We want a mechanical hand that a child builds from beams, pins and axles and then wears: you move your own fingers and the big hand moves with you. It's for our largest customer, a toy chain that reviews its range with us every year and looks at returns first, so it has to survive being pulled about. Plan on 30,000 kits a year. It should have three fingers and a thumb, each worked separately by the wearer's matching finger, with no batteries or electrics. The child should feel it when a fingertip catches something.

Each fingertip should hold about 50 g on its pad. From the open pose, the end of each finger should curl through at least 110 degrees. The thumb must meet the index finger for a pinch, and also get out of the way for a fist. It has to take wearers' fingers up to 20 mm thick and thumbs up to 23 mm. Assume a child will pull with 30 N on any one finger input, in either direction, sometimes with the fingertip blocked. Nothing should break or come off.

The pieces have to work with the sets that children already own: 8 mm hole pitch, 4.8 mm round pins, and cross axles 4.8 mm over the tips with 1.8 mm arms. Children build it without tools and take it apart again. When nobody's wearing it, it stands upright on a shelf with 400 mm of headroom and lifts straight off whatever it stands on. Keep the whole thing under 500 g, because small arms get tired. How it works, how it's made and who makes it are up to you.

---

The hard load is 50 g on a fingertip with the palm up. I want long, showy fingers, with 43 mm from knuckle to middle joint and 70 mm on to the pad, so 0.5 N acts 113 mm from the knuckle. If the middle joint is coupled to the knuckle it turns up to about twice as fast, and the load then feels like 0.5 × 113 + 0.5 × 70 × 2 = 127 N mm at the knuckle. The other load is the 30 N pull, which sizes whatever the child can reach.

**Getting the motion across**

The wearer's fingers are in the palm, while the big fingers stand above on roots that splay, and the thumb's root must swing. A string only pulls, so each digit would need a return spring that the child fights all day. Rigid links would have to cross the swinging thumb root. A piston at each end of a hose pushes, pulls and doesn't mind the swing, so I take four closed circuits.

Air won't do as the fluid. The actuating rod pushes 16 mm from the knuckle at its shortest arm, so the payload needs 127 / 16 = 7.9 N. I allow 1.6 N for the finger's weight and 1.4 N for seal drag. That is 10.9 N on a bore of 8.8 mm (60.8 mm²), or 1.8 bar. Squeezing about 2 ml of air that far takes 1.3 ml, the input piston's whole sweep. Tap water loses nothing and lets the child feel the contact.

The input cylinder, or master, has an 11.2 mm bore and the finger's slave 8.8 mm, so with the draft in both bores the slave travels on average 1.56 times as far. A finger's master uses 13 mm, which gives 20 mm at the slave. With equal bores the slave would also move 13 mm, and the finger's curl would fall short of 110 degrees.

A ring straight on the master's rod would need about 18 N to hold the payload. I put the finger rings on levers instead: 40 mm to the ring, 16 mm to a pull link, then a rocker with 24 mm to the link and 32 mm to the rod. The gain is 2.5 × 0.75 = 1.9, and the ring needs about 10 N. The thumb carries its load only 58 mm from its knuckle, so its ring can sit directly on the rod: about 6 N holds 50 g, before the thumb's own weight. Its master lies across the palm inside a hollow grip, whose feet sit on two pins each.

**Fingers and roots**

A second cylinder for each middle joint would need a second input, or share the circuit and leave it to friction which joint bends first. Instead a thin 38 mm link runs from the fixed spar, past the knuckle, to an axle under the outer segment and closes a crossed four-bar. The knuckle bends 50 degrees from the open pose and the middle joint 78, 128 in all. The thumb has one knuckle and a fixed, tipped end.

The long fingers are 40 mm wide over their fairings, so their roots stand 48 mm apart, although the masters below are on a 32 mm pitch. Index and ring finger splay on click discs with 10-degree steps, and the thumb swings on another. At two clicks the thumb meets the index finger; at six it clears it for a fist. Each hook holds 0.16 N m: three give a finger 0.48 and four give the thumb 0.64. A smooth king pin under index and ring finger takes the pull of the grip, so that load isn't left to the hooks. The hooked halves are acetal because they spring; the sockets are PC.

**When a child pulls**

Pushed shut against a blocked fingertip, 30 N on a finger's ring makes about 56 N at the master and 6 bar in the water. The slave barrel's wall is about 1 mm near its mouth, where the hoop stress would be 0.6 × 4.9 / 1.0 = 3 MPa if the water reached so far, little for PC.

Pulled open, the lever needs a stop. The master's cap is held by two springy latches, so I don't want that load there. A three-module axle through the pull link lands on the frame's two angle beams instead. It takes 30 × 40 / 14.7 = 82 N, 41 N at each end, and bends at 41 × 4 / 7.0 = 23 MPa, well within acetal's yield of about 65. The thumb has no lever, so its cap takes the plain 30 N.

The rings have a cord of only 3 mm. As a hoop under a point load, the thumb's sees 0.32 × 30 × 14.8 = 142 N mm, or 54 MPa. ABS would yield, so the rings are 30 per cent glass-filled PA6. Damp, that bears about 100 MPa, but perhaps only half at the weld line, so the gate must be placed to keep this line away from the pull.

**Making about 500 pieces, 30,000 times**

That is some 15 million pieces a year in 62 plastic shapes, so all of these are injection moulded and shapes are shared wherever the grid allows. Beams, fairings and plain blocks are ABS, pins and the blocks and eyes with moulded-on pins PA6, plain cross axles acetal. Beams part in their middle plane, with both mould halves coring the holes; pockets between the holes leave a 0.9 mm web, which keeps mass and cooling time down. Cross holes from the side need slides. Pin lips are ramped both ways, so pinned pieces come apart again.

The barrels need most care. Their bore is formed by a polished core with 0.55 degrees of draft, so over the thumb slave's 21.8 mm of travel the bore's radius grows by 0.21 mm. A small O-ring with 0.2 mm of squeeze would be loose at the far end. I use a moulded EPDM cup of 50 Shore A, whose lips stand 0.7 mm proud of the nominal bore: the front one holds pressure and the rear one suction. Full suction with drag pulls about 11.6 N on the master's cup, so it buttons over a 5.7 mm knob on a 3.8 mm neck. Pistons and rod eyes are acetal. The eye is welded on ultrasonically after the cap, over a seam 1.5 mm deep: 30 N / (π × 5 × 1.5) = 1.3 MPa.

The hose is bought PVC, 4 × 2.5 mm, pushed onto nipples with a 3.9 mm barb. The thumb's hose has a free bight behind the grip that straightens as the root swings.

The cylinders and the click discs come ready assembled. The child builds the stand, stacks the frame sideways from rail to rail, then adds bridge, grip, guard and digits. Each master gets its hose and is drawn full before it is built in. The slave is filled last and pushed right in, and its hose goes on under water. Refilling happens at that same end.

**Against the brief**

The model that follows still lacks the changes named below, a closer route for the thumb's hose among them. They hold up the release.

- Volume: met by moulding. The commonest piece, the two-module pin, comes to about 70 × 30,000 = 2.1 million a year, some 130,000 shots if its tool has 16 cavities.
- Separate digits, no electrics, contact felt: met, with one circuit per digit.
- 50 g per fingertip: met for the fingers, at about 10 N on the ring. The thumb has the force, but it stands on a single disc and I estimate its tip gives 18 mm per newton, so 50 g would sink it about 9 mm. A stiffer root, or a second bearing for it, has to be worked out before release and then tested.
- Curl of 110 degrees: met, 128.
- Pinch and fist: met, at 20 and 60 degrees of thumb root.
- Finger and thumb size: met, with openings of 23 and 26.5 mm.
- 30 N pull: to be tested. The stop axle and barrels hold on paper, the rings only away from their weld line. The angle beams under the stop axle come close to the limit of ABS at one corner, by my estimate, so they must get a thicker corner or be made of PC. The thumb's disc and cap latches, the cups, the hose joints and the axles held by friction need first samples.
- Existing sets: met on pitch, on the 4.8 mm friction pins and on the cross axles, with 1.8 mm arms and 4.8 mm over the tips. Missed on the smooth pivot pins, drawn at 4.7 mm: they must grow to 4.8, or the buyer must allow 4.7, which isn't answered yet. Axles of 4.7 mm would run freer in round holes but miss the size asked for. At 4.8 my round holes leave them 4.9 − 4.8 = 0.1 mm to turn in. The cross holes measure 4.86 mm at their waist, and their crush ribs bite 0.1 mm into each tip. How freely the axles turn, their hold in existing cross holes, the fit of existing 4.8 mm axles past my crush ribs and the grip of the pins are to be tested.
- Building without tools: met, everything snaps or pushes together. Taking apart: met at the three click discs, to be tested for the tight axles and the hoses. A child who joined the discs couldn't part them again, as their hooks have square backs. So they come ready joined, like the cylinders, and the child only unpins their arms. The hooks keep their square backs against the 30 N pull, which matters most at the thumb, as it has no king pin.
- Headroom: met, 358 mm on the stand. The feet stand 80 mm apart across and 130 mm along, and the hand lifts straight off. That it stays upright isn't shown: where its centre of mass falls, over the feet and over the beds it rests on, has to be worked out.
- Mass under 500 g: my budget is 355 g and a full count may reach about 410. Met on either figure, to be weighed.

Some weak spots stay open. With no return spring, suction opens a finger with 5.9 N at most: enough for the empty finger, not for one with its payload hanging against it. Whether it must do that too is a question for the buyer, still unanswered. The finger hoses bend at roughly 8 to 12 mm radius, not far above where they kink, so their routes need wider bends. The thumb hose's bight stands 63 mm behind the grip and can catch on things. A snag would jerk the child's arm: a hose that lies close to the hand is missed. Its nipple on the thumb moves about 60 mm as the root swings out to 60 degrees. What has to be worked out is a route that keeps slack enough for the thumb's full swing beside the hand, and the points that hold it there. That it then neither kinks nor pulls at its nipples is to be tested.

design.py (build123d, millimetres) builds the pieces and their assembly, and ends with product, the parts list, where each made piece names the folder of its shop programs. Its other words: bodies: what moves as one, the first standing still; joins: how the copies of a body hold; joints: a tree, each at 0 in the pose drawn; stops: copies that meet at the end of a range; loops: pins that close a linkage; couples: gears, screws, belts and cables; cables: drawn only; order: each copy with the way it comes from, and how far; show: about six seconds of the product at work; yearly: how many are made in a year; spec: the ratings, loads, sizes and flows of such a product; drives: what moves each axis; tools: tool points with their payload. Part 1 of 2:

FILE: design.py
"""Wearable hydraulic hand, built from a kit of beams, pins and axles, on its display stand."""

from functools import cache
from math import acos, atan2, cos, degrees, dist, hypot, radians, sin, tan

from build123d import *


# ---------------------------------------------------------------- the building system
# Pitch, pin holes, recesses, cross holes and pins have the sizes of the common 8 mm beam-and-pin (Technic) system.
M = 8  # one module
THICK, THIN = 7.8, 3.8  # along the holes
SLIM = 7.4  # across a cross hole
WIDE = 7.8  # across a pin hole: at the system's 7.4 the rim beside the recess doesn't fill
R, HUB_R = WIDE / 2, SLIM / 2
BED_HIGH = 2 * M - WIDE  # the stand's deck and beds reach up to the beams that rest on them
PLAY = 0.1  # each piece stops so far short of its module's face
DRAFT, WALL = 0.6, 0.9
HOLE_D, LAND = 4.9, 6.0  # pin hole, and its length between the recesses
RECESS_D, RECESS_FLOOR_D, RECESS_DEEP = 6.2, 6.15, (THICK - LAND) / 2
CHANNEL = 5.7  # it joins the recesses, as the rings between them and the pockets don't fill
BOSS_R, SHORT_BOSS_R, WAIST_R = 3.35, 3.4, 3.4  # the wall round a pin hole, round one cored from one side, and round a cross hole
PIN_D, SMOOTH_D = 4.8, 4.7  # shanks of friction pins and of pivot pins
FRICTION_D, FRICTION_WIDE, RELIEF_LONG = 4.96, 0.6, 4.6  # four ribs grip the hole, and slots let the shank give under them
COLLAR_D, COLLAR, LIP_D, LIP_WIDE, LIP_AT, PIN_END = 5.9, 0.8, 5.5, 2.4, 7.05, 7.85
PIN_BORE_D, PIN_SLOT, PIN_SLOT_DEEP = 3.1, 1.1, 5.6
CROSS_D, AXLE_ARM, AXLE_GRIP = 4.9, 1.8, 0.04  # at its waist a cross hole is AXLE_GRIP tighter than the axle's arms
AXLE_D = CROSS_D - 0.1  # 4.8, as in the sets that children own; a pin hole leaves it 0.1 to turn in
RIB_GRIP, RIB_WIDE, RIB_LONG = 0.2, 0.5, 1.6  # four crush ribs in it take up the scatter of moulding
WINDOW = (1.1, 4.2)  # relief slot over a cross hole
BLIND_DEEP = 7.9  # cross hole of an angle connector
TIP_ANGLE = 22.5
ARM_WAYS = (0, 180 - TIP_ANGLE)
ARM_WINDOWS = [(1, M / 2, 6.4), (-1, 6.4, 9.4), (1, 9.4, 1.5 * M)]  # side, from, to: they core the slanted arm
LINK_KINK = 18  # of the cross hole in the pull link's end
LINK_STOP_AT = 52.45  # from there to the axle that lands on the frame and stops the lever as it opens

# ---------------------------------------------------------------- fairings: x along, y up, z outward
SKIN, SKIN_OUT, SKIN_R, SKIN_KNEE, SKIN_TOP = 1, 11.9, 19.8, 10, 1.5
FAIRING_FLOOR = M - R
SHORT_EDGE = [(11, 28), (22, 22.5), (35.5, FAIRING_FLOOR - 0.3)]
LONG_EDGE = [(11, 26.8), (39, 23), (51.4, FAIRING_FLOOR - 0.3)]
BASE_HOLES = [(M, 0), (2 * M, 0), (3 * M, 0), (M, M)]  # (y, z), along x
RAIL_AT, NOTCH = (2.5 * M, M, M), (11.8, 6.6)  # the rail has two holes along y, and before it the skin is notched
CROSS_TUBE = (M, 3 * M)
SCOOP_R, BEAD_HIGH = 4.3, 0.25
BEADS = [(16, 11.5, 20), (13, 16, 14)]  # x, y, length
TIP_HOLES = [(0, 0), (M, 0), (0, -M)]  # (y, z), along x
BLADE_LONG, BLADE_DEEP, BLADE_OUT = 20, 6.3, 12.1
BLADE_BEAD = [(-1, -3.6), (11, -3.6)]

# ---------------------------------------------------------------- click discs
DISC_R, DISC_WALL, DISC_GAP, NECK_WIDE = 11.9, 1.3, 0.1, 14
HOOK_R, HOOK_WIDE, HOOK_THICK, BARB, BARB_AT = 7.35, 7, 0.95, 0.8, -2.6
FINGER_HOOKS, THUMB_HOOKS = (-90, 0, 90), (0, 90, 180, 270)  # from the arm
CLICKS, CLICK_DEEP, NIBS, NIB_HIGH = 36, 0.3, 5, 1  # each hook holds 0.16 N m
ARM_HOLES, ARM_BOSS_R = [(2 * M, 0), (3 * M, 0), (4 * M, 0)], 3.5

# ---------------------------------------------------------------- cylinders: x from the base eye to the rod eye
FLOOR_AT, BORE_DRAFT = 6, 0.55
STROKE = 14  # of a master piston, from the barrel's floor to the cap; a finger's lever stops short of the cap
CAP_THICK, SPIGOT, COLLAR_LONG, COLLAR_HIGH = 1.3, 2, 3.6, 0.7
TAB_WIDE, TAB_THICK, TAB_LONG = 7.4, 1.25, 5  # the cap's latches reach 1.4 past the collar, so as to spring
STUD_WIDE, STUD_HIGH, STUD_AT = 3.6, 0.45, 3.7  # what they catch on, from the mouth
ROD_D, ROD_PLAIN, ROD_CORE_D, STOP_R = 5, 5.8, 2, 3.6
SOCKET_D, SOCKET_FLOOR, SOCKET_MOUTH = 7, 3.4, 7.5  # the rod's whole section is welded into its eye
WELD_STEP, WELD_DEEP = 0.2, 1.5  # ultrasonic shear joint: the rod melts a step in the socket, down to its floor
PORT_AT, PORT_D, HOSE_D, HOSE_BORE = 6.9, 1.1, 4, 2.5  # PVC hose 4 x 2.5
NIPPLE_D, NIPPLE_LONG, NIPPLE_FOOT, NIPPLE_BARB_D, NIPPLE_CONE = 3.2, 7, 0.8, 3.9, 2.8  # its cone seals, and its square back holds the hose
SLAVE = dict(outer=11.8, bore=8.8, rib=1.6, mouth=53.7, closed=72, knob=4.6, neck=3.1)
MASTER = dict(outer=15.8, bore=11.2, rib=2.4, mouth=38.7, closed=54.7, knob=5.7, neck=3.8)
# The seal is a closed cup of 50 Shore A, as in a syringe: its front lip holds pressure and its rear lip suction.
# In silicone grease both drag 1.4 N, a finger's weight asks 1.6, and suction draws a slave back with 5.9
SEAL_LONG, SEAL_LIPS, SEAL_FLARE, SEAL_WAIST = 6.6, (1.9, 5.9), 0.7, 0.25  # flare and waist: from the bore
KNOB_FROM, KNOB_TO = 1.2, 3.2  # the cup is buttoned over it, and stays on at full suction
FLANGE, FLANGE_PLAY = 1.3, 0.04  # it guides the piston, and keeps it within the lips' reach all along the drafted bore

# ---------------------------------------------------------------- ring, rack, palm grip
RING_R, THUMB_RING_R, RING_CORD, RING_NECK, PAD_ARC = 13, 14.8, 3, 6.5, 70
RACK_TEETH, RACK_PITCH, RACK_DEEP = 8, 3.14, 2.2
GRIP_FROM, GRIP_FRONT_FROM, GRIP_BOTTOM, GRIP_TOP, GRIP_DEEP, GRIP_ROUND = -27.8, -11.8, -36, 19.9, 15.8, 11
GRIP_TO, GRIP_WALL = 5.5 * M - PLAY, 1.1
GRIP_PIVOT, THUMB_ROD_TILT = (18.2, 0.3), 18
GRIP_REST = Vector(*GRIP_PIVOT) + Vector(-22, -MASTER["outer"] / 2 - R - 0.13).rotate(Axis.Z, THUMB_ROD_TILT)  # the boss that the barrel lies on
GRIP_BOSSES = [(GRIP_REST.X, GRIP_REST.Y), (-5, 15.5)]
GRIP_PINS = [(*GRIP_PIVOT, M), *((*p, M / 2) for p in GRIP_BOSSES)]
GRIP_END_HOLES = [(0, 11.9), (-2 * M, 11.9), (-31, 4.2)]  # (y, z), along x
GRIP_END_POCKET = [(-20.3, 9.7), (-20.3, 14.2), (-26, 14.2), (-30.5, 12.2), (-32.5, 8.6), (-28, 7.4), (-26.1, 3.6)]
YOKE_AT = (-3 * M, 2 * M, 1.5 * M)  # the bar from the grip to its near foot has three holes along y
FOOT_HOLES = (1.5 * M, 3.5 * M)  # z of the cross holes by which each foot sits on a post

# ---------------------------------------------------------------- layout, in modules: x across, y toward the palm, z up
CHANNELS = {"index": -4, "middle": 0, "ring": 4}  # x of each finger's rail
ROOTS = {"index": -6, "middle": 0, "ring": 6}  # x of each finger's root
RAIL_Y, ROOT_Y, ROOT_Z, POST_Z, ROCKER_Z = 1, -6, 14, 11, 2
THUMB_DISC, THUMB_ROOT, GRIP_AT = (-8, -4, 12), (-9, 2, 13), (0, 9.5, 9)
KNUCKLE_Z = 11  # from a digit's root
MIDDLE_JOINT, SPAR_TIP = (-1.4, 5.2), (-1.2, 1.6)  # (y, z) from the knuckle
LEG_DROP = 4.8 * M
# Hose routes between the nipples: a point in modules, and the way that the hose runs there.
HOSE_WAYS = {
    "index": [((-5.5, -10.6, 13), (0.2, 0.1, -1)), ((-4.6, -7, 10.4), (0.2, 1, -0.3))],
    "middle": [((0, -10.9, 12.6), (0, 0, -1)), ((0, -7.6, 10), (0, 1, 0))],
    "ring": [((5.5, -10.9, 12.8), (-0.25, 0, -1)), ((4.4, -7.9, 10.1), (-0.15, 1, 0))],
    # the thumb's hose lies in a free bight behind the grip, which straightens as its root swings out;
    # in the grip it runs over the cylinder and round to the nipple
    "thumb": [((-14.2, 4.6, 12.2), (0.3, 0.9, -0.3)), ((-11.3, 11, 11.4), (0.4, 0.9, -0.1)), ((-8.4, 17.4, 10.6), (0.4, 0.9, -0.1))]
    + [((-5, 19.1, 10.1), (0.95, -0.25, -0.1)), ((-3.2, 14.9, 10), (-0.45, -0.9, 0)), ((-4.5, 11.5, 10), (0, -1, 0)), ((-2.6, 9.6, 9.85), (1, -0.1, 0))]
    + [((2.6, 9.5, 10.4), (1, 0, 0)), ((4.95, 9.5, 8), (0, 0, -1)), ((3.45, 9.5, 5.95), (-1, 0, 0))],
}

# ---------------------------------------------------------------- pose, ranges and ratings
SPLAY = {"index": -10, "middle": 0, "ring": 10}
BEND, ROCK, THUMB_RING_TILT = 5.5, 9.5, 4
BACKBONE_BEND = degrees(atan2(4, 3))
LEVER_RANGE = [-3, 34.5]  # from the pull link's stop to the master's floor: the knuckle bends 50 degrees, the middle joint 78
RING_RANGE, THUMB_RING_RANGE, THUMB_MASTER_SWING = [-126, 88], [-79, 128], [-3.6, 0]
ROOT_RANGE = {"index": [-13, 96], "ring": [-162, 13], "thumb": [-1, 103]}  # until links meet; the fingers are worn within two clicks
THUMB_PINCH, THUMB_OUT = 20, 60  # at two clicks the index comes down on the thumb's tip; at six it passes, for a fist
FULL_PULL, WATER_BAR = 30, 6  # N of a child's finger on a ring, and what that makes against a blocked fingertip
ROD_RATED, ROD_PEAK, ROD_SPEED = 14, 20, 40  # N at a slave rod, for about as much at its ring, and mm/s
PAYLOAD = 0.05  # kg on the pad of each fingertip, held by pressure; suction only has to lift the empty finger

X, Y, Z = Vector(1, 0, 0), Vector(0, 1, 0), Vector(0, 0, 1)
ALONG_X, ALONG_Y = Rot(0, 90, 0), Rot(-90, 0, 0)
FOOT = (Align.CENTER, Align.CENTER, Align.MIN)


def slope(length, angle=DRAFT):
    return length * tan(radians(angle))


def row(count, start=(0, 0), step=(1, 0)):
    return [(start[0] + i * M * step[0], start[1] + i * M * step[1]) for i in range(count)]


def centred_row(count):
    return row(count, ((1 - count) * M / 2, 0))


def between(a, b):
    """Midway from a to b, x pointing at b."""
    return Location(((a[0] + b[0]) / 2, (a[1] + b[1]) / 2), degrees(atan2(b[1] - a[1], b[0] - a[0])))


# Flat beams: their runs of holes, and which of these are cross holes.
BEAMS = {
    **{f"beam_{n}": ([row(n)], []) for n in (3, 5, 7, 11, 13, 15)},
    "bed_beam": ([row(5)], []),
    "pull_link": ([row(6), [(5 * M, 0), (LINK_STOP_AT, 0), (8 * M, 0)]], [(0, 0), (LINK_STOP_AT, 0)]),
    "angle_3x5": ([row(5), row(3, step=(0, 1))], []),
    "angle_2x4": ([row(4), row(2, step=(0, 1))], [(3 * M, 0)]),
    "bent_beam": ([row(7), row(3, (6 * M, 0), (0.6, 0.8))], [(0, 0), (7.2 * M, 1.6 * M)]),
    "backbone": ([row(7), row(3, (6 * M, 0), (0.6, 0.8))], [(7.2 * M, 1.6 * M)]),
    "spar": ([row(9), row(3, (8 * M, 0), (0.8, 0.6))], []),  # its tip, bent up past the knuckle
    "double_bent": ([row(7), [(6 * M, 0), (8 * M, 2 * M)], row(3, (8 * M, 2 * M), (0, 1))], [(0, 0), (8 * M, 4 * M)]),
    "t_beam": ([row(3), row(3, (0, -M), (0, 1))], []),
    "saddle": ([row(2), row(3, step=(0, 1)), row(2, (0, 2 * M))], [(0, M)]),
    "thumb_core": ([[(0, -M / 2), (0, M / 2)], [(0, -M / 2), (M, -M)], [(0, M / 2), (M, M)]], []),
}
LINK_LONG, LINK_KNEE, LINK_WAIST = 38, (29, 3.5), 5.2  # the coupling link bows round the middle joint


# ---------------------------------------------------------------- features that the pieces share
def cross(d, arm):
    with BuildSketch() as section:
        Rectangle(d + 1, arm)
        Rectangle(arm, d + 1)
        Circle(d / 2, mode=Mode.INTERSECT)
    return section.sketch


def outline(points, radii=()):
    """A polygon; radii are (corner number, radius)."""
    turn = sum(a[0] * b[1] - a[1] * b[0] for a, b in zip(points, [*points[1:], points[0]]))
    with BuildSketch() as shape:
        Polygon(*(points if turn > 0 else points[::-1]), align=None)
        for k, radius in radii:
            fillet(shape.vertices().sort_by_distance((*points[k], 0))[0], radius)
    return shape.sketch


def slots(runs, wide=WIDE):
    with BuildSketch() as shape:
        for run in runs:
            with Locations(between(run[0], run[-1])):
                SlotCenterToCenter(dist(run[0], run[-1]), wide)
    return shape.sketch


def disc(r, at=(0, 0)):
    with BuildSketch() as shape:
        with Locations(at):
            Circle(r)
    return shape.sketch


def drafted(plan, z0, z1, taper=DRAFT):
    """A plan at z0 that narrows toward z1."""
    with BuildPart() as prism:
        extrude(plan, abs(z1 - z0), dir=Z, taper=taper)
        if (prism.part.center().Z > 0) != (z1 > z0):
            mirror(about=Plane.XY, mode=Mode.REPLACE)
    return Pos(0, 0, z0) * prism.part


def block(plan, high=THICK, mode=Mode.ADD, taper=DRAFT):
    """A plan drawn both ways from the parting, with draft."""
    add(drafted(plan, 0, high / 2, taper) + drafted(plan, 0, -high / 2, taper), mode=mode)


def trim(side, plane=Plane.XZ):
    """Keeps what lies inside a side view."""
    extrude(plane * side, 60, both=True, mode=Mode.INTERSECT)


def cut(tool, places, turn=Location()):
    with Locations([Pos(*p) * turn for p in places]):
        add(tool, mode=Mode.SUBTRACT)


@cache
def half_hole(reach=M / 2, high=THICK):
    """A pin hole from its middle out through the recess, along z."""
    floor, face = high / 2 - RECESS_DEEP, high / 2 + PLAY
    with BuildPart() as tool:
        mouth = [(RECESS_FLOOR_D / 2, floor), (RECESS_D / 2, face)]
        more = [(RECESS_D / 2 + slope(reach - face, 1), reach)] if reach > face + 0.01 else []
        revolve(Plane.XZ * outline([(0, 0), (HOLE_D / 2, 0), (HOLE_D / 2, floor), *mouth, *more, (0, reach)]), Axis.Z)
    return tool.part


@cache
def pin_hole(high=THICK):
    with BuildPart() as tool:
        add(half_hole(high / 2 + PLAY, high))
        mirror(about=Plane.XY)
    return tool.part


@cache
def short_hole(deep=LAND / 2 + 0.2):
    """A pin hole cored from +z alone: one recess, and the pin's lip bears on the far face."""
    with BuildPart() as tool:
        far, near = HOLE_D / 2 - slope(deep + LAND / 2) / 2, HOLE_D / 2 + slope(deep + LAND / 2) / 2
        revolve(Plane.XZ * outline([(0, -deep), (far, -deep), (near, LAND / 2), (RECESS_FLOOR_D / 2, LAND / 2), (RECESS_D / 2, M / 2), (0, M / 2)]), Axis.Z)
    return tool.part


@cache
def cross_core(deep=M / 2):
    """A cross hole from its waist at z = 0 out to its mouth."""
    with BuildPart() as tool:
        grow = 2 * slope(deep) - AXLE_GRIP
        add(drafted(cross(CROSS_D + grow, AXLE_ARM + grow), deep, 0))
        crest, wall = (AXLE_D - RIB_GRIP) / 2, CROSS_D / 2 + 0.1
        rib = Plane.XZ * outline([(crest, 0), (wall, 0), (wall, RIB_LONG), (crest, RIB_LONG / 2)])
        for way in (0, 90, 180, 270):
            extrude(Rot(0, 0, way) * rib, RIB_WIDE / 2, both=True, mode=Mode.SUBTRACT)
    return tool.part


@cache
def cross_hole(deep=M / 2):
    with BuildPart() as tool:
        add(cross_core(deep))
        mirror(about=Plane.XY)
    return tool.part


def sink(shape, deep=(THICK - WALL) / 2, high=THICK, taper=1):
    """The same pocket in both faces."""
    with BuildPart(mode=Mode.PRIVATE) as tool:
        add(drafted(shape, high / 2, high / 2 - deep, taper))
        mirror(about=Plane.XY)
    return tool.part


@cache
def hourglass(boss=BOSS_R, pitch=M):
    """What lies between the bosses of two holes."""
    with BuildSketch() as shape:
        Rectangle(pitch - 2, CHANNEL)
        with GridLocations(pitch, 0, 2, 1):
            Circle(boss, mode=Mode.SUBTRACT)
    return shape.sketch


@cache
def pockets(high=THICK, boss=BOSS_R):
    """Cores out a beam between two holes."""
    return sink(hourglass(boss), (high - WALL) / 2, high, DRAFT)


@cache
def short_row(count):
    """A row of pin holes about the origin, with its channel and pockets, cored from +z alone."""
    holes = centred_row(count)
    with BuildPart() as tool:
        add(drafted(slots([holes], CHANNEL), M / 2, LAND / 2))
        with Locations(holes):
            add(short_hole())
        with GridLocations(M, 0, count - 1, 1):
            add(drafted(hourglass(SHORT_BOSS_R), LAND / 2, WALL - LAND / 2, 1))
    return tool.part


@cache
def neck_pocket(wide=CHANNEL):
    """Cores out a block between a hole along y and a pin hole one module along x, and runs into that hole's recess."""
    channel = plate(WAIST_R, M, wide / 2)
    with BuildSketch() as shape:
        add(channel)
        add(disc(BOSS_R, (M, 0)), mode=Mode.SUBTRACT)
    return sink(shape.sketch) + sink(channel, RECESS_DEEP)


def beam_holes(runs, crosses=(), high=THICK, boss=BOSS_R):
    """Pin holes whose recesses take the pins' lips and collars, with a channel and pockets between them."""
    with BuildSketch(mode=Mode.PRIVATE) as channel:
        add(slots(runs, CHANNEL))
        for p in crosses:
            add(disc(BOSS_R, p), mode=Mode.SUBTRACT)
    add(sink(channel.sketch, RECESS_DEEP, high), mode=Mode.SUBTRACT)
    cut(pin_hole(high), sorted({p for run in runs for p in run} - set(crosses)))
    with Locations([between(a, b) for run in runs for a, b in zip(run, run[1:]) if dist(a, b) < M + 0.01]):
        add(pockets(high, boss), mode=Mode.SUBTRACT)


@cache
def window():
    return sink(outline([(sx * WINDOW[0] / 2, sy * WINDOW[1] / 2) for sx, sy in ((-1, -1), (1, -1), (1, 1), (-1, 1))]), 2)


def plate(x0, x1, half):
    return outline([(x0, -half), (x1, -half), (x1, half), (x0, half)])


@cache
def pin_bore(modules=1):
    with BuildPart() as tool:
        long = (modules - 1) * M + PIN_END
        with Locations(ALONG_X):
            Cone(PIN_BORE_D / 2, PIN_BORE_D / 2 + slope(long), long, align=FOOT)
    return tool.part


@cache
def pin_leg(modules=1, d=PIN_D, root=0.0):
    """Collar, hollow shank and slotted lip, along x from a module's face. The lip is ramped both ways, so that the kit comes apart."""
    with BuildPart() as leg:
        more = (modules - 1) * M
        lip, end = more + LIP_AT, more + PIN_END
        tip = [(end, SMOOTH_D / 2 - 0.03), (lip + 0.3, LIP_D / 2), (lip + 0.2, LIP_D / 2), (lip, d / 2)]
        revolve(outline([(-root, 0), (end, 0), *tip, (COLLAR, d / 2), (COLLAR, COLLAR_D / 2), (-root, COLLAR_D / 2)]), Axis.X)
        with BuildSketch(Plane.YZ.offset(lip)):  # beside the slot the lip couldn't give way
            Circle(R)
            Circle(d / 2, mode=Mode.SUBTRACT)
            Rectangle(M, LIP_WIDE, mode=Mode.SUBTRACT)
        extrude(amount=1, mode=Mode.SUBTRACT)
        if d == PIN_D:
            with BuildSketch(Plane.YZ.offset(COLLAR)):
                add(cross(FRICTION_D, FRICTION_WIDE), rotation=45)
            extrude(amount=lip - COLLAR)
        add(pin_bore(modules), mode=Mode.SUBTRACT)
        with BuildSketch():
            with Locations((end, 0)):
                SlotOverall(2 * PIN_SLOT_DEEP, PIN_SLOT)
            if more and d == PIN_D:
                with Locations((M / 2, 0)):
                    SlotOverall(RELIEF_LONG, PIN_SLOT)
        extrude(amount=R, both=True, mode=Mode.SUBTRACT)
    return leg.part


# ---------------------------------------------------------------- beams
def beam(kind, cross_turn=0, wide=WIDE):
    """cross_turn: of its first cross hole."""
    runs, crosses = BEAMS[kind]
    gaps = [(a, b) for run in runs for a, b in zip(run, run[1:])]
    with BuildPart() as part:
        block(slots(runs, wide))
        beam_holes(runs, crosses)
        for p in crosses:
            a, b = next(gap for gap in gaps if min(dist(p, q) for q in gap) < 0.01)
            cut(cross_hole(), [p], Rot(0, 0, between(a, b).orientation.Z + (cross_turn if p == crosses[0] else 0)))
        for a, b in gaps:
            if dist(a, b) > 2 * M:  # the long slot in a diagonal
                add(sink(between(a, b) * slots([[(-4.4, 0), (4.4, 0)]], HOLE_D), THICK / 2), mode=Mode.SUBTRACT)
    return part.part


def make_beam_3():
    return beam("beam_3")


def make_beam_5():
    return beam("beam_5")


def make_beam_7():
    return beam("beam_7")


def make_beam_11():
    return beam("beam_11")


def make_beam_13():
    return beam("beam_13")


def make_beam_15():
    return beam("beam_15")


def make_bed_beam():
    return beam("bed_beam", wide=BED_HIGH)


def make_pull_link():
    (_, head), _ = BEAMS["pull_link"]
    with BuildPart() as part:
        add(beam("pull_link", LINK_KINK))
        for a, b in zip(head, head[1:]):  # an open slot on each side of the stop's cross hole
            with Locations(between(a, b)):
                add(sink(hourglass(pitch=dist(a, b)), THICK / 2, taper=DRAFT), mode=Mode.SUBTRACT)
    return part.part


def make_angle_3x5():
    return beam("angle_3x5")


def make_angle_2x4():
    return beam("angle_2x4")


def make_bent_beam():
    return beam("bent_beam")


def make_backbone():
    return beam("backbone")


def make_spar():
    return beam("spar")


def make_double_bent():
    return beam("double_bent")


def make_t_beam():
    return beam("t_beam")


def make_saddle():
    return beam("saddle", wide=M - PLAY)


def make_thumb_core():
    return beam("thumb_core")


def make_deck_frame():
    """Four sides of three holes each, webbed to four corner posts."""
    span, web = 2 * M, 4.4
    with BuildPart(mode=Mode.PRIVATE) as side:
        block(Pos(span, 0) * plate(-LAND / 2, THICK / 2, span), BED_HIGH)
        with BuildSketch(mode=Mode.PRIVATE) as view:
            add(slots([centred_row(3)], BED_HIGH))
            Rectangle(2 * span, web)
        trim(view.sketch, Plane.YZ)
        cut(short_row(3), [(span, 0)], Rot(0, 90, 90))
    with BuildPart() as part:
        with PolarLocations(0, 4):
            add(side.part)
        for corner in GridLocations(2 * span, 2 * span, 2, 2).local_locations:
            block(corner * disc(R + 0.1), BED_HIGH, taper=1)
            cut(pin_hole(BED_HIGH), [corner.position])
    return part.part


def make_rack():
    end, root = 3 * M, THICK / 2 - RACK_DEEP
    with BuildPart() as part:
        block(slots([[(-end, 0), (end, 0)]]))
        with BuildSketch(Plane.XZ):
            with GridLocations(RACK_PITCH, 0, RACK_TEETH, 1):
                Polygon((-0.4, root), (0.4, root), (1.2, M / 2), (-1.2, M / 2), align=None)
        extrude(amount=M, both=True, mode=Mode.SUBTRACT)
        add(drafted(plate(-12, 12, CHANNEL / 2), -THICK / 2, 0, 1), mode=Mode.SUBTRACT)
        add(sink(slots([[(k * (2 * M + 0.5), 0), (k * end, 0)] for k in (-1, 1)], CHANNEL), 0.5), mode=Mode.SUBTRACT)
        cut(pin_hole(), [(-end, 0), (end, 0)])
        cut(cross_hole(), [(-2 * M, 0), (2 * M, 0)], ALONG_Y)
        cut(window(), [(-2 * M, 0), (2 * M, 0)])
    return part.part


# ---------------------------------------------------------------- thin pieces
def make_thin_plate():
    with BuildPart() as part:
        block(slots([row(2)]), THIN)
        cut(cross_hole(M / 4), row(2))
        cut(pockets(THIN), [(M / 2, 0)])
    return part.part


def make_quarter_plate():
    end = 2 * M
    arms, crosses = [row(3), row(3, step=(0, 1))], [(0, 0), (end, 0), (0, end)]
    with BuildPart() as part:
        with BuildSketch(mode=Mode.PRIVATE) as plan:
            with BuildLine():
                ThreePointArc((end + 3.6, 1.2), (13.4, 13.4), (1.2, end + 3.6))
                Polyline((1.2, end + 3.6), (0, 0), (end + 3.6, 1.2))
            make_face()
            add(slots(arms))
        extrude(plan.sketch, THIN / 2, both=True)
        for reach, deep in ((17.9, 1.3), (15.8, THIN / 2)):
            with BuildSketch(mode=Mode.PRIVATE) as opening:
                Circle(reach)
                with Locations((R, R)):
                    Rectangle(end, end, align=Align.MIN, mode=Mode.INTERSECT)
            add(sink(opening.sketch, deep, THIN), mode=Mode.SUBTRACT)
        beam_holes(arms, crosses, THIN)
        cut(cross_hole(M / 4), crosses)
    return part.part


def make_coupling_link():
    root, tip = (0, 0), (LINK_LONG, 0)
    with BuildPart() as part:
        with BuildSketch():
            add(slots([[root, LINK_KNEE], [LINK_KNEE, tip]], LINK_WAIST))
            with Locations(root, tip):
                Circle(HUB_R)
        extrude(amount=THIN / 2, both=True)
        with BuildSketch(mode=Mode.PRIVATE) as web:
            add(slots([[root, LINK_KNEE], [LINK_KNEE, tip]], LINK_WAIST - 2.2))
            with Locations(root, tip):
                Circle(HUB_R, mode=Mode.SUBTRACT)
        add(sink(web.sketch, 1.3, THIN, 0), mode=Mode.SUBTRACT)
        cut(cross_hole(M / 4), [root])
        with Locations(tip):
            Cylinder(HOLE_D / 2, THIN, mode=Mode.SUBTRACT)
    return part.part


def make_spacer():
    with BuildPart() as part:
        Cylinder(HUB_R, THIN)
        cut(cross_hole(M / 4), [(0, 0)])
    return part.part


def make_bush():
    """Two of them centre a knuckle on its spar"""
    with BuildPart() as part:
        block(disc(HUB_R - 0.2))
        cut(cross_hole(), [(0, 0)])
    return part.part


# ---------------------------------------------------------------- connectors
def hub(at, way):
    """The cross hole along y in a block's end, with its waist and window. way: the side that the end is on."""
    cut(waist(), [(at, 0)], Rot(0, 0, 90 - way * 90))
    cut(cross_hole(), [(at, 0)], ALONG_Y)
    cut(window(), [(at, 0)])


def make_cross_block():
    with BuildPart() as part:
        block(slots([[(-M, 0), (2 * M, 0)]]))
        trim(outline([(-HUB_R, -THICK / 2), (3 * M, -THICK / 2), (3 * M, THICK / 2), (-HUB_R, THICK / 2)], [(0, HUB_R), (3, HUB_R)]))
        hub(0, -1)
        beam_holes([row(2, (M, 0))])
        add(neck_pocket(), mode=Mode.SUBTRACT)
    return part.part


def make_side_block():
    with BuildPart() as part:
        block(plate(-1.5 * M, 1.5 * M, WIDE / 2), taper=0.7)
        trim(slots([centred_row(3)], SLIM))
        for way in (-1, 1):
            hub(way * M, way)
        with BuildSketch(mode=Mode.PRIVATE) as hollow:
            Rectangle(2 * (M - WAIST_R), CHANNEL)
            Circle(R, mode=Mode.SUBTRACT)
            Rectangle(2 * M, 1, mode=Mode.SUBTRACT)
        add(sink(hollow.sketch), mode=Mode.SUBTRACT)
        cut(pin_hole(), [(0, 0)])
    return part.part


@cache
def waist():
    """The shallow groove round a cross hole's boss, between its two flanges."""
    with BuildPart() as tool:
        revolve(outline([(WAIST_R, -2.7), (M / 2 + 0.2, -2.9), (M / 2 + 0.2, 2.9), (WAIST_R, 2.7)]), Axis.Y)
        split(bisect_by=Plane.YZ)
    return tool.part


def make_twin_block():
    with BuildPart() as part:
        with BuildSketch(mode=Mode.PRIVATE) as plan:
            add(slots([[(0, -M / 2), (0, M / 2)]]))
            add(plate(0, 1.5 * M, WIDE / 2))
        block(plan.sketch)
        trim(outline([(-M, -THICK / 2), (M + HUB_R, -THICK / 2), (M + HUB_R, THICK / 2), (-M, THICK / 2)], [(1, HUB_R), (2, HUB_R)]))
        hub(M, 1)
        beam_holes([row(2, (0, -M / 2), (0, 1))])
    return part.part


def make_angle_connector():
    with BuildPart() as part:
        block(disc(R))
        for way in ARM_WAYS:
            with Locations(Rot(0, 0, way) * Pos(1, 0, 0) * ALONG_X):
                Cylinder(HUB_R - 0.1, 1.5 * M - PLAY - 1, align=FOOT)
        for way in ARM_WAYS:
            cut(cross_core(BLIND_DEEP), [(0, 0)], Rot(0, 0, way) * Pos(M / 2, 0, 0) * ALONG_X)
        for side, x0, x1 in ARM_WINDOWS:
            add(drafted(Rot(0, 0, ARM_WAYS[1]) * plate(x0 - 0.1, x1 + 0.1, CROSS_D / 2 + 0.1), side * M / 2, side * 0.1, 1), mode=Mode.SUBTRACT)
        for turn in (0, 180):
            cut(short_hole(0), [(0, 0)], Rot(turn, 0, 0))
    return part.part


def make_eye_pin():
    with BuildPart() as part:
        block(disc(R))
        with Locations((M / 2, 0)):
            add(pin_leg(root=1.6))
        cut(pin_hole(), [(0, 0)])
    return part.part


BLOCK_LEGS = [Pos(x, side * M / 2, 0) * Rot(0, 0, side * 90) for x in (-M, M) for side in (-1, 1)]


def make_pin_block():
    with BuildPart() as part:
        block(slots([centred_row(3)]))
        with Locations(BLOCK_LEGS):
            add(pin_leg(root=1.4))
        with PolarLocations(0, 2):
            add(neck_pocket(HOLE_D), mode=Mode.SUBTRACT)
        cut(pin_hole(), [(-M, 0), (M, 0)])
        cut(pin_hole(), [(0, 0)], ALONG_Y)
    return part.part


def make_pin_joiner():
    with BuildPart() as part:
        with Locations(ALONG_X):
            Cylinder(R, 2 * (M - PLAY))
        cut(short_hole(), [(M / 2, 0)], ALONG_X)
        cut(short_hole(), [(-M / 2, 0)], Rot(0, -90, 0))
        add(sink(plate(-1.02, 1.02, LIP_D / 2 + 0.15), THICK / 2, taper=DRAFT), mode=Mode.SUBTRACT)  # room for the pins' lips
    return part.part


def make_axle_joiner():
    end, r = 1.5 * M - PLAY, HUB_R - 0.1
    with BuildPart() as part:
        half = [(1.6, r + 0.2), (2.4, WAIST_R), (4, WAIST_R), (4.8, r), (end, r), (end, 0)]
        revolve(outline([(-x, y) for x, y in half[::-1]] + half), Axis.X)
        cut(cross_hole(1.5 * M), [(0, 0)], ALONG_X)
    return part.part


# ---------------------------------------------------------------- pins and axles, along x
def pin(modules, d):
    """The collar stands at x = 0, with one module behind it."""
    with BuildPart() as part:
        add(pin_leg(modules - 1, d))
        add(pin_leg(1, d), rotation=(0, 0, 180))
    return part.part


def make_pin_2():
    return pin(2, PIN_D)


def make_pin_3():
    return pin(3, PIN_D)


def make_pivot_pin():
    return pin(3, SMOOTH_D)


def splines(x0, x1):
    """A cross axle with lead-ins."""
    r, lead = AXLE_D / 2 + 0.1, 0.5
    with BuildPart(mode=Mode.PRIVATE) as shaft:
        extrude(Plane.YZ.offset(x0) * cross(AXLE_D, AXLE_ARM), x1 - x0)
        revolve(outline([(x0, 0), (x1, 0), (x1, r - lead), (x1 - lead, r), (x0 + lead, r), (x0, r - lead)]), Axis.X, mode=Mode.INTERSECT)
    return shaft.part


def axle_pin(modules):
    with BuildPart() as part:
        add(splines(-PIN_END, -0.05))
        add(pin_leg(modules - 1, root=COLLAR).split(Plane.YZ.offset(-0.05)))
        add(pin_bore(modules - 1), mode=Mode.SUBTRACT)
    return part.part


def make_axle_pin():
    return axle_pin(2)


def make_long_axle_pin():
    return axle_pin(3)


def axle(modules):
    with BuildPart() as part:
        add(splines(PLAY - modules * M / 2, modules * M / 2 - PLAY))
    return part.part


def make_axle_2():
    return axle(2)


def make_axle_3():
    return axle(3)


def make_axle_4():
    return axle(4)


def make_axle_5():
    return axle(5)


def make_axle_7():
    return axle(7)


# ---------------------------------------------------------------- fairings
def crown(inset=0.0, floor=FAIRING_FLOOR, inner=SKIN_TOP):
    """The section inside a fairing's curved skin, in (y, z)."""
    with BuildSketch() as section:
        with Locations((SKIN_KNEE, SKIN_OUT - SKIN_R)):
            Circle(SKIN_R - inset)
        add(outline([(floor, inner), (SKIN_KNEE, inner), (SKIN_KNEE, SKIN_OUT - inset), (floor, SKIN_OUT - inset)]))
        add(outline([(floor, inner), (40, inner), (40, 20), (floor, 20)]), mode=Mode.INTERSECT)
    return section.sketch


def along(section, x0, x1):
    with BuildPart(mode=Mode.PRIVATE) as prism:
        extrude(Plane.YZ.offset(x0) * section, x1 - x0, dir=X)
    return prism.part


def end_core(hollow, holes):
    """Pin holes cored from -x, and a hollow between their tubes; both in (y, z)."""
    with BuildSketch() as pocket:
        add(hollow)
        with Locations(holes):
            Circle(SHORT_BOSS_R, mode=Mode.SUBTRACT)
    with BuildPart() as tool:
        add(Plane.YZ * drafted(hollow, -M / 2, -LAND / 2, 0))
        add(Plane.YZ * drafted(pocket.sketch, -LAND / 2, LAND / 2 - SKIN - 0.05, 1))
        with Locations([Pos(0, y, z) * Rot(0, -90, 0) for y, z in holes]):
            add(short_hole())
    return tool.part


@cache
def base_core():
    (first, _), _, (last, _), outer = BASE_HOLES
    with BuildSketch() as hollow:
        add(crown(SKIN, first, 0))
        add(plate(first, last, SKIN_OUT), mode=Mode.INTERSECT)
        add(slots([[(first, 0), (last, 0)], [(first, 0), outer]], CHANNEL))
    return end_core(hollow.sketch, BASE_HOLES)


def base_corner():
    """What rounds a fairing's lower edge, from its base to its rail."""
    with BuildSketch() as corner:
        with Locations((0, M)):
            Rectangle(M, M, align=Align.MIN)
        add(disc(R, (M, M)), mode=Mode.SUBTRACT)
    return along(corner.sketch, -M, NOTCH[0] - 0.1)


def scoop():
    with BuildPart() as tool:
        with Locations((*CROSS_TUBE, THICK / 2)):
            Cone(SCOOP_R, SCOOP_R + slope(10, 1), 10, align=FOOT)
    return tool.part


def fairing(edge, side, beads=()):
    back, front, (end, low) = -THICK / 2, LAND / 2, edge[-1]
    rail_from, rail_to = (RAIL_AT[0] + k * (M / 2 + R) for k in (-1, 1))
    with BuildPart() as part:
        # skin, cut to its side view
        add(along(crown() - crown(SKIN), back, end + 1))
        notch = [(NOTCH[0], low), NOTCH, (back - 2, NOTCH[1])]
        view = outline([(back - 2, 30), (edge[0][0], 30), *edge, *notch], [(3, 7), (4, 2.8)])
        add(drafted(view, SKIN_OUT + 0.1, 0, 1), mode=Mode.INTERSECT)
        if beads:
            with BuildPart(mode=Mode.PRIVATE) as ridges:
                extrude(Plane.XY.offset(M) * slots([[(x - n / 2, y), (x + n / 2, y)] for x, y, n in beads], 1.2), M)
                add(along(crown(-BEAD_HIGH) - crown(SKIN / 2), back, end), mode=Mode.INTERSECT)
            add(ridges.part)
        # base with the holes that run lengthwise
        with BuildPart(mode=Mode.PRIVATE) as base:
            with BuildSketch(Plane.YZ.offset(back)):
                add(crown(inner=SKIN_TOP))
                add(outline([(FAIRING_FLOOR, -R), (3 * M, -R), (3 * M, SKIN_TOP), (FAIRING_FLOOR, SKIN_TOP)], [(0, R)]))
                with Locations((3 * M, 0)):
                    Circle(R)
            extrude(amount=THICK)
            split(bisect_by=Plane((front, 0, SKIN_OUT / 2), z_dir=(1, 0, -slope(1))), keep=Keep.BOTTOM)
        add(base.part)
        # rail with the upright holes
        with BuildPart(mode=Mode.PRIVATE) as rail:
            top, inside = M + LAND / 2, SKIN_OUT - SKIN / 2
            add(along(outline([(FAIRING_FLOOR, 0), (top - 0.15, 0), (top, inside), (FAIRING_FLOOR, inside)]), 0, end))
            trim(outline([(rail_from, M - R), (rail_to, M - R), (rail_to + 0.15, SKIN_OUT), (rail_from - 0.15, SKIN_OUT)], [(0, R), (1, R)]))
        add(rail.part)
        # cross tube in its scoop
        with BuildPart(mode=Mode.PRIVATE) as cup:
            with Locations((*CROSS_TUBE, THICK / 2 - SKIN)):
                Cone(SCOOP_R + SKIN, SCOOP_R + SKIN + slope(10, 1), 10, align=FOOT)
            add(along(crown(SKIN / 2), back, end), mode=Mode.INTERSECT)
        add(cup.part)
        block(disc(R, CROSS_TUBE))
        add(scoop(), mode=Mode.SUBTRACT)
        cut(pin_hole(), [CROSS_TUBE])
        add([base_corner(), base_core()], mode=Mode.SUBTRACT)
        cut(short_row(2), [RAIL_AT], Rot(90, 0, 0))
        if side < 0:
            mirror(about=Plane.XY, mode=Mode.REPLACE)
    return part.part


def make_long_fairing_right():
    return fairing(LONG_EDGE, 1)


def make_long_fairing_left():
    return fairing(LONG_EDGE, -1)


def make_short_fairing_right():
    return fairing(SHORT_EDGE, 1, BEADS)


def make_short_fairing_left():
    return fairing(SHORT_EDGE, -1, BEADS)


def tip_section(wide):
    return slots([[TIP_HOLES[a], TIP_HOLES[b]] for a, b in ((0, 1), (0, 2), (1, 2))], wide)


@cache
def tip_core():
    return end_core(tip_section(CHANNEL), TIP_HOLES)


def tip_fairing(side):
    """x along, y outward, z up."""
    back, front, out = -THICK / 2, LAND / 2, BLADE_OUT
    with BuildPart() as part:
        block(outline([(back, -M), (front, -M), (front, M - R + 0.1), (M, M - R + 0.1), (M, 2 * M), (back, 2 * M)]), 4 * M)
        trim(tip_section(WIDE), Plane.YZ)
        trim(outline([(-M, -2 * M), (front + 0.5, -2 * M), (front + 0.5, -BLADE_DEEP), (M - 2, -R - 0.1), (2 * M, -R - 0.1), (2 * M, M), (-M, M)]))
        block(disc(R + 0.05, (M, M)))
        with BuildPart(mode=Mode.PRIVATE) as blade:
            block(outline([(back, out - 1.3), (M, out - 1.3), (M + 3, M + 1), (M + 6, out - 1.5), (BLADE_LONG + 1, out - 1.2), (BLADE_LONG + 1, out), (back, out)]), 2 * M)
            trim(outline([(-M, -BLADE_DEEP), (12, -BLADE_DEEP), (BLADE_LONG + 0.7, 0), (18, R + 0.6), (11, 0.5), (-M, 0.5)], [(1, 12), (2, 2.5), (3, 2)]))
        add(blade.part)
        extrude(Plane.XZ.offset(0.5 - out) * slots([BLADE_BEAD], 1.2), 0.65, dir=Y)
        cut(half_hole(), [(M, M)])
        cut(half_hole(M), [(M, M)], Rot(180, 0, 0))
        add(tip_core(), mode=Mode.SUBTRACT)
        if side > 0:
            mirror(about=Plane.XZ, mode=Mode.REPLACE)
    return part.part


def make_tip_fairing_right():
    return tip_fairing(1)


def make_tip_fairing_left():
    return tip_fairing(-1)

# ---------------------------------------------------------------- click discs
def disc_arm(side):
    """The neck is only half thick, so it flares toward the disc to carry the digit's moment."""
    block(slots([ARM_HOLES]))
    with BuildSketch(mode=Mode.PRIVATE) as neck:
        add(outline([(M, -NECK_WIDE / 2 - 0.8), (2 * M, 0.2 - R), (2 * M, R - 0.2), (M, NECK_WIDE / 2 + 0.8)]))
        Circle(DISC_R - 0.7, mode=Mode.SUBTRACT)
    add(drafted(neck.sketch, side * DISC_GAP, side * THICK / 2))
    beam_holes([ARM_HOLES], boss=ARM_BOSS_R)


@cache
def hook_window():
    """The steel that forms a hook's barb comes down through the disc's face."""
    with BuildPart() as tool:
        top = THICK / 2
        revolve(Plane.XZ * outline([(HOOK_R, BARB_AT), (HOOK_R + 1.8, BARB_AT), (HOOK_R + 2, top), (HOOK_R - 0.1, top)]), Axis.Z)
        add(drafted(plate(1, DISC_R, HOOK_WIDE / 2 + 0.2), top, -top, 1), mode=Mode.INTERSECT)
    return tool.part


def hook_ways(hooks):
    return [Rot(0, 0, way) for way in hooks]


def click_tooth(tip):
    """Its flanks lean 28 degrees, so that it holds but lets go."""
    return outline([(tip - 0.45, -0.39), (tip, -0.15), (tip, 0.15), (tip - 0.45, 0.39)])


def hook_disc(hooks):
    top, floor = THICK / 2, THICK / 2 - DISC_WALL
    with BuildPart() as part:
        revolve(Plane.XZ * outline([(0, floor), (DISC_R - DISC_WALL - 0.1, floor), (DISC_R - DISC_WALL, DISC_GAP), (DISC_R, DISC_GAP), (DISC_R - 0.1, top), (0, top)]), Axis.Z)
        with Locations((0, 0, -top)):
            Cone(R, R + slope(THICK), THICK, align=FOOT)
        disc_arm(1)
        with BuildPart(mode=Mode.PRIVATE) as hook:
            inner = HOOK_R - HOOK_THICK
            revolve(Plane.XZ * outline([(inner, -top), (HOOK_R - 0.1, -top), (HOOK_R + BARB, BARB_AT - 0.3), (HOOK_R + BARB, BARB_AT), (HOOK_R, BARB_AT), (HOOK_R - 0.1, top), (inner - 0.12, top)]), Axis.Z)
            add(drafted(plate(1, DISC_R, HOOK_WIDE / 2), top, -top, 1), mode=Mode.INTERSECT)
            with BuildSketch(Plane.XY.offset(BARB_AT)):
                with PolarLocations(0, NIBS, (1 - NIBS) * 180 / CLICKS, NIBS * 360 / CLICKS):
                    add(click_tooth(HOOK_R + CLICK_DEEP))
            extrude(amount=NIB_HIGH)
        with Locations(hook_ways(hooks)):
            add(hook_window(), mode=Mode.SUBTRACT)
            add(hook.part)
        if 180 not in hooks:  # a stiff pilot stands opposite the odd hook
            with BuildSketch(mode=Mode.PRIVATE) as pilot:
                Circle(HOOK_R + 0.05)
                Circle(HOOK_R - 1.4, mode=Mode.SUBTRACT)
                add(plate(-DISC_R, -1, HOOK_WIDE / 2), mode=Mode.INTERSECT)
            add(drafted(pilot.sketch, floor, BARB_AT))
        cut(pin_hole(), [(0, 0)])
    return part.part


def make_finger_disc():
    return hook_disc(FINGER_HOOKS)


def make_thumb_disc():
    return hook_disc(THUMB_HOOKS)


def make_socket_disc():
    low, seat, bore = -THICK / 2, BARB_AT + 0.1, HOOK_R + 0.1
    with BuildPart() as part:
        revolve(Plane.XZ * outline([(bore, -DISC_GAP), (bore, seat), (bore + 1.2, seat), (bore + 1.4, low), (DISC_R - 0.1, low), (DISC_R, -DISC_GAP)]), Axis.Z)
        with BuildSketch(Plane.XY.offset(seat)):
            with PolarLocations(0, CLICKS):
                add(click_tooth(bore + CLICK_DEEP))
        extrude(amount=-seat, mode=Mode.SUBTRACT)
        disc_arm(-1)
    return part.part


# ---------------------------------------------------------------- cylinders
def bore_r(size, x):
    return size["bore"] / 2 + slope(x - FLOOR_AT, BORE_DRAFT)


def barrel_bore(size):
    """Its mouth is chamfered wide enough to take the seal's lips."""
    with BuildPart() as tool:
        mouth, lead = size["mouth"], 1
        revolve(outline([(FLOOR_AT, 0), (mouth, 0), (mouth, size["bore"] / 2 + SEAL_FLARE + 0.05), (mouth - lead, bore_r(size, mouth - lead)), (FLOOR_AT, bore_r(size, FLOOR_AT))]), Axis.X)
    return tool.part


def barrel_port(size):
    with BuildPart() as tool:
        long = size["outer"] / 2 + NIPPLE_LONG - 2
        with Locations(Pos(PORT_AT, 2, 0) * ALONG_Y):
            Cone(PORT_D / 2 - slope(long), PORT_D / 2, long, align=FOOT)
    return tool.part


def barrel(size):
    r, mouth, base = size["outer"] / 2, size["mouth"], FLOOR_AT - 1.2
    with BuildPart() as part:
        collar = mouth - COLLAR_LONG
        revolve(outline([(base - 0.3, 0), (mouth, 0), (mouth, r + COLLAR_HIGH), (collar + 0.2, r + COLLAR_HIGH), (collar, r), (base, r)], [(5, 0.8)]), Axis.X)
        with BuildSketch(Plane.YZ.offset(collar - 0.1)):  # two notches take the cap's tabs
            Rectangle(TAB_WIDE + 0.3, 2 * r + 4)
            Circle(r, mode=Mode.SUBTRACT)
        extrude(amount=COLLAR_LONG + 0.1, mode=Mode.SUBTRACT)
        with BuildPart(mode=Mode.PRIVATE) as studs:
            catch = mouth - STUD_AT
            revolve(outline([(catch, r - 0.3), (mouth - 0.3, r - 0.3), (mouth - 0.3, r - 0.05), (catch + 1, r + STUD_HIGH), (catch, r + STUD_HIGH)]), Axis.X)
            extrude(plate(0, mouth, STUD_WIDE / 2), 2 * r, both=True, mode=Mode.INTERSECT)
        add(studs.part)
        with BuildSketch(mode=Mode.PRIVATE) as eye:
            Circle(R + 0.05)
            add(plate(0, base + 0.3, R + 0.05))
        block(eye.sketch)
        if size is SLAVE:  # a rib from the eye to the nipple
            block(outline([(1, R - 0.3), (base + 0.8, R - 0.3), (base + 0.8, r - 0.2), (base, r - 0.2)]), 1.4)
        foot, barb, tip = (r + y for y in (NIPPLE_FOOT, NIPPLE_LONG - NIPPLE_CONE, NIPPLE_LONG))
        with Locations((PORT_AT, 0)):
            with BuildPart(mode=Mode.PRIVATE) as nipple:
                stem = [(NIPPLE_D / 2, foot), (NIPPLE_D / 2, barb), (NIPPLE_BARB_D / 2, barb), (HOSE_BORE / 2 - 0.05, tip)]
                revolve(outline([(0, r - 1.5), (HOSE_D / 2, r - 1.5), (HOSE_D / 2, foot), *stem, (0, tip)]), Axis.Y)
            add(nipple.part)
        add(barrel_bore(size), mode=Mode.SUBTRACT)
        add(barrel_port(size), mode=Mode.SUBTRACT)
        cut(pin_hole(), [(0, 0)])
    return part.part


def latch_windows(size):
    r, half = size["outer"] / 2, STUD_WIDE / 2 + 0.25
    return [drafted(Pos(0, k * (r + 1)) * plate(-half, half, 1.4), -CAP_THICK, STUD_AT + 0.15, 1) for k in (-1, 1)]


def cap(size):
    """Its spigot points to +z, and two loops latch over the barrel's studs; the flutes of the rod let the air pass."""
    r, seat = size["outer"] / 2, bore_r(size, size["mouth"] - SPIGOT) - 0.05
    with BuildPart() as part:
        with Locations((0, 0, -CAP_THICK)):
            Cylinder(r + COLLAR_HIGH, CAP_THICK, align=FOOT)
        with BuildSketch():
            Circle(seat)
            Circle(seat - 1.1, mode=Mode.SUBTRACT)
        extrude(amount=SPIGOT)
        with BuildPart(mode=Mode.PRIVATE) as tabs:
            inner, lean = r + 0.05, slope(TAB_LONG)
            revolve(Plane.XZ * outline([(inner, -CAP_THICK), (inner + TAB_THICK, -CAP_THICK), (inner + TAB_THICK, 0), (inner + TAB_THICK - lean, TAB_LONG), (inner + lean, TAB_LONG), (inner, 0)]), Axis.Z)
            block(plate(-TAB_WIDE / 2, TAB_WIDE / 2, 2 * r), 2 * TAB_LONG, Mode.INTERSECT)
        add(tabs.part)
        add(latch_windows(size), mode=Mode.SUBTRACT)
        Cylinder(ROD_D / 2 + 0.1, 2 * CAP_THICK, mode=Mode.SUBTRACT)
    return part.part


def rod_end(size):
    return size["closed"] - FLOOR_AT - SOCKET_FLOOR


def rod_core(size):
    """Hollows the rod's plain end."""
    with BuildPart() as tool:
        deep = ROD_PLAIN + SOCKET_MOUTH - SOCKET_FLOOR - 0.5
        with Locations(Pos(rod_end(size) - deep, 0, 0) * ALONG_X):
            Cone(ROD_CORE_D / 2 - slope(deep), ROD_CORE_D / 2, deep, align=FOOT)
    return tool.part


def knob(size):
    """Half the section of the piston's knob, from the seal's nose at x = 0."""
    r, neck = size["knob"] / 2, size["neck"] / 2
    return [(KNOB_FROM, 0), (KNOB_FROM, neck - 0.5), (KNOB_TO - 0.6, r), (KNOB_TO, r), (KNOB_TO, neck), (SEAL_LONG, neck)]


def piston_rod(size, stroke=None):
    """With a stroke, its ribs are higher behind the flange and end it against the cap."""
    r, back, end = size["bore"] / 2 - FLANGE_PLAY, SEAL_LONG + FLANGE, rod_end(size)
    shoulder = size["mouth"] - FLOOR_AT - stroke if stroke else 0
    ribs = [(back + 0.1, STOP_R), (shoulder, STOP_R), (shoulder + 0.03, ROD_D / 2)] if stroke else [(back + 0.1, ROD_D / 2)]
    with BuildPart() as part:
        revolve(outline([*knob(size), (SEAL_LONG + 0.08, r), (back, r), *ribs, (end - 0.3, ROD_D / 2), (end, ROD_D / 2 - 0.3), (end, 0)]), Axis.X)
        with BuildSketch(Plane.YZ.offset(back + 0.3)):
            with GridLocations(size["rib"] + STOP_R, size["rib"] + STOP_R, 2, 2):
                Rectangle(STOP_R, STOP_R)
        extrude(amount=size["closed"] - FLOOR_AT - SOCKET_MOUTH - ROD_PLAIN - back - 0.3, mode=Mode.SUBTRACT)
        add(rod_core(size), mode=Mode.SUBTRACT)
    return part.part


@cache
def eye_socket():
    """As moulded: its mouth guides the rod onto the step, and the rod's hollow end takes the melt."""
    with BuildPart() as tool:
        r, step = ROD_D / 2, SOCKET_FLOOR + WELD_DEEP
        guide = [(SOCKET_MOUTH, r + slope(SOCKET_MOUTH - step, BORE_DRAFT)), (step, r)]
        seam = [(step, r - WELD_STEP), (SOCKET_FLOOR, r - WELD_STEP - slope(WELD_DEEP, BORE_DRAFT))]
        revolve(outline([(SOCKET_FLOOR, 0), (SOCKET_MOUTH, 0), *guide, *seam]), Axis.X)
    return tool.part


def make_rod_eye():
    with BuildPart() as part:
        block(disc(R))
        with Locations(Pos(1, 0, 0) * ALONG_X):
            Cylinder(SOCKET_D / 2, SOCKET_MOUTH - 1, align=FOOT)
        add(eye_socket(), mode=Mode.SUBTRACT)
        cut(pin_hole(), [(0, 0)])
    return part.part


def seal(size):
    """Along z from its nose, as moulded: the bore folds its lips in."""
    r, body = size["bore"] / 2, size["bore"] / 2 - 1.2

    def lip(at, way):
        return [(at - way * 1.1, body), (at - way * 1.1, r - 0.8), (at + way * 0.4, r + SEAL_FLARE - 0.8), (at, r + SEAL_FLARE), (at - way * 1.8, r - SEAL_WAIST)]

    front, rear = SEAL_LIPS
    section = [(0, 0), (0, body - 0.9), (0.6, body - 0.3), *lip(front, -1), *lip(rear, 1)[::-1], (SEAL_LONG, body - 0.2), *knob(size)[::-1]]
    with BuildPart() as part:
        revolve(Plane.XZ * outline([(y, x) for x, y in section]), Axis.Z)
    return part.part


def make_slave_barrel():
    return barrel(SLAVE)


def make_master_barrel():
    return barrel(MASTER)


def make_slave_cap():
    return cap(SLAVE)


def make_master_cap():
    return cap(MASTER)


def make_slave_piston():
    return piston_rod(SLAVE)


def make_master_piston():
    return piston_rod(MASTER, STROKE)


def make_slave_seal():
    return seal(SLAVE)


def make_master_seal():
    return seal(MASTER)


# ---------------------------------------------------------------- what the wearer holds
def finger_ring(r, pad=False):
    out, gap, bar = M - 0.1, M / 2 + 0.1, R + 0.7
    with BuildPart() as part:
        block(outline([(-M, -out), (M, -out), (M, out), (-M, out), (-M, gap), (bar, gap), (bar, -gap), (-M, -gap)]))
        with BuildSketch(mode=Mode.PRIVATE) as side:
            Circle(HUB_R)
            add(slots([[(0, 0), (bar + 1.4, 0)]], RING_CORD + 0.4))
        trim(side.sketch)
        with Locations((RING_NECK + r, 0)):
            Torus(r, RING_CORD / 2, rotation=(0, 0, 90))
        if pad:  # for the thumb to push on
            inner = r - RING_CORD / 2 - 0.1
            half = [(inner, 0), (inner + 0.4, HUB_R), (inner + 1.6, HUB_R), (inner + 2, 0)]
            section = Pos(RING_NECK + r, 0) * Rot(0, 0, 180 - PAD_ARC / 2) * (Plane.XZ * outline(half + [(x, -z) for x, z in half[2:0:-1]]))
            revolve(section, Axis((RING_NECK + r, 0, 0), Z), PAD_ARC)
        cut(cross_core(), [(0, M / 2)], ALONG_Y)
        cut(cross_core(), [(0, -M / 2)], Rot(90, 0, 0))
    return part.part


def make_ring():
    return finger_ring(RING_R)


def make_thumb_ring():
    return finger_ring(THUMB_RING_R, pad=True)


def grip_room(inset=0.0, start=-6 * M):
    """Half the room that the grip takes up: x across the palm, y toward the fingers, z outward."""
    low, top, out, end = GRIP_BOTTOM + inset, GRIP_TOP - inset, GRIP_DEEP - inset, GRIP_TO - inset
    section = outline([(low, PLAY), (top, PLAY), (top - 0.3, out), (low + 0.3, out)], [(2, GRIP_ROUND - inset), (3, GRIP_ROUND - inset)])
    view = outline([(start - 1, low - 0.5), (end, low - 0.5), (end, top + 1), (start - 1, top + 1)], [(1, 3 * M - inset)])
    with BuildPart() as room:
        add(along(section, start, end + 1))
        add(drafted(view, 0, 2 * M), mode=Mode.INTERSECT)
    return room.part


def grip_half(start, rib=None):
    """A shell round the thumb's master cylinder and its hose, with the bosses that pin it to the other."""
    with BuildPart() as part:
        add(grip_room(0, start))
        add(grip_room(GRIP_WALL), mode=Mode.SUBTRACT)
        with BuildPart(mode=Mode.PRIVATE) as inside:
            if rib:
                add(along(rib, start, start + M))
                add(drafted(plate(start - 1, start + THICK / 2 + LAND / 2 + 0.1, 50), GRIP_DEEP, 0), mode=Mode.INTERSECT)
            for x, y, z in GRIP_PINS:
                with Locations((x, y, z - THICK / 2)):
                    Cone(R + 0.1, R + 0.1 + slope(GRIP_DEEP, 1), GRIP_DEEP, align=FOOT)
            add(grip_room(GRIP_WALL / 2, start), mode=Mode.INTERSECT)
        add(inside.part)
        cut(half_hole(GRIP_DEEP), GRIP_PINS)
        cut(half_hole(), GRIP_PINS, Rot(180, 0, 0))
    return part.part


def foot_cores(side):
    """Two blind cross holes in a foot of the grip, and the pocket between them."""
    face = Pos(side * GRIP_TO, YOKE_AT[1], 0) * Rot(0, side * 90, 0)
    pocket = drafted(slots([[(-2, 0), (2, 0)]], ROD_D), 0, -BLIND_DEEP, 1)
    return [Pos(0, 0, z) * face * Pos(0, 0, -BLIND_DEEP) * cross_core(BLIND_DEEP) for z in FOOT_HOLES] + [Pos(0, 0, sum(FOOT_HOLES) / 2) * face * pocket]


def make_grip_front():
    """A foot at each end carries it on the frame's two posts."""
    (x, y, z), top = YOKE_AT, FOOT_HOLES[1] + HUB_R
    low, foot, end = z - R, GRIP_TO - BLIND_DEEP - 1.3, GRIP_TO - 0.1
    near, far = Pos(0, y) * plate(-end, -foot, R), Pos(0, y) * plate(foot, end, R - 0.05)
    with BuildPart() as part:
        add(drafted(far, PLAY, top))
        add(grip_room(GRIP_WALL / 2), mode=Mode.SUBTRACT)
        add(drafted(near, low, top))
        trim(outline([(y - R, 0), (y + R, 0), (y + R, top), (y - R, top)], [(2, HUB_R), (3, HUB_R)]), Plane.YZ)
        root = Pos(0, y) * plate(GRIP_FRONT_FROM - 0.2, GRIP_BOSSES[1][0] - R + 0.4, R)  # ties the yoke to the wall and to a boss
        for plan in (far, root):
            add(drafted(plan, GRIP_DEEP, low) & grip_room(GRIP_WALL / 2))
        add(grip_half(GRIP_FROM))
        add(drafted(Pos(0, y - R + 0.5 + GRIP_BOTTOM) * plate(GRIP_FROM - 1, GRIP_FRONT_FROM, -GRIP_BOTTOM), 0, 2 * M), mode=Mode.SUBTRACT)  # room for the black fairing
        add(along(outline([(y - R, low), (y + LAND / 2 + 0.05, low), (y + LAND / 2 - 0.05, z + R), (y - R, z + R)]), -foot - 0.5, GRIP_FRONT_FROM + 0.3))
        cut(short_row(3), [YOKE_AT], Rot(90, 0, 0))
        add(foot_cores(-1) + foot_cores(1), mode=Mode.SUBTRACT)
    return part.part


def grip_end_pocket():
    return Plane.YZ * drafted(outline(GRIP_END_POCKET), GRIP_FROM, GRIP_FROM + 5.4, 1)


def make_grip_back():
    (_, high), (middle, _), (last, low) = GRIP_END_HOLES
    with BuildPart() as part:
        rib = outline([(GRIP_BOTTOM, low - R), (last + R, low - R), (middle - R, high - R), (R, high - R), (R + 0.2, GRIP_DEEP), (GRIP_BOTTOM, GRIP_DEEP)], [(1, 2), (3, 2)])
        add(grip_half(GRIP_FROM, rib))
        add(drafted(slots([[(GRIP_FROM - M, -M), (GRIP_FROM + 5, -M)]], M), 0, GRIP_DEEP + 0.1), mode=Mode.SUBTRACT)
        add(grip_end_pocket(), mode=Mode.SUBTRACT)
        cut(short_hole(), [(GRIP_FROM + THICK / 2, y, z) for y, z in GRIP_END_HOLES], Rot(0, -90, 0))
        mirror(about=Plane.XY, mode=Mode.REPLACE)
    return part.part


# ---------------------------------------------------------------- placing
DECK = Pos(0, 0, LEG_DROP + R)  # the stand's deck and the hand's wrist row
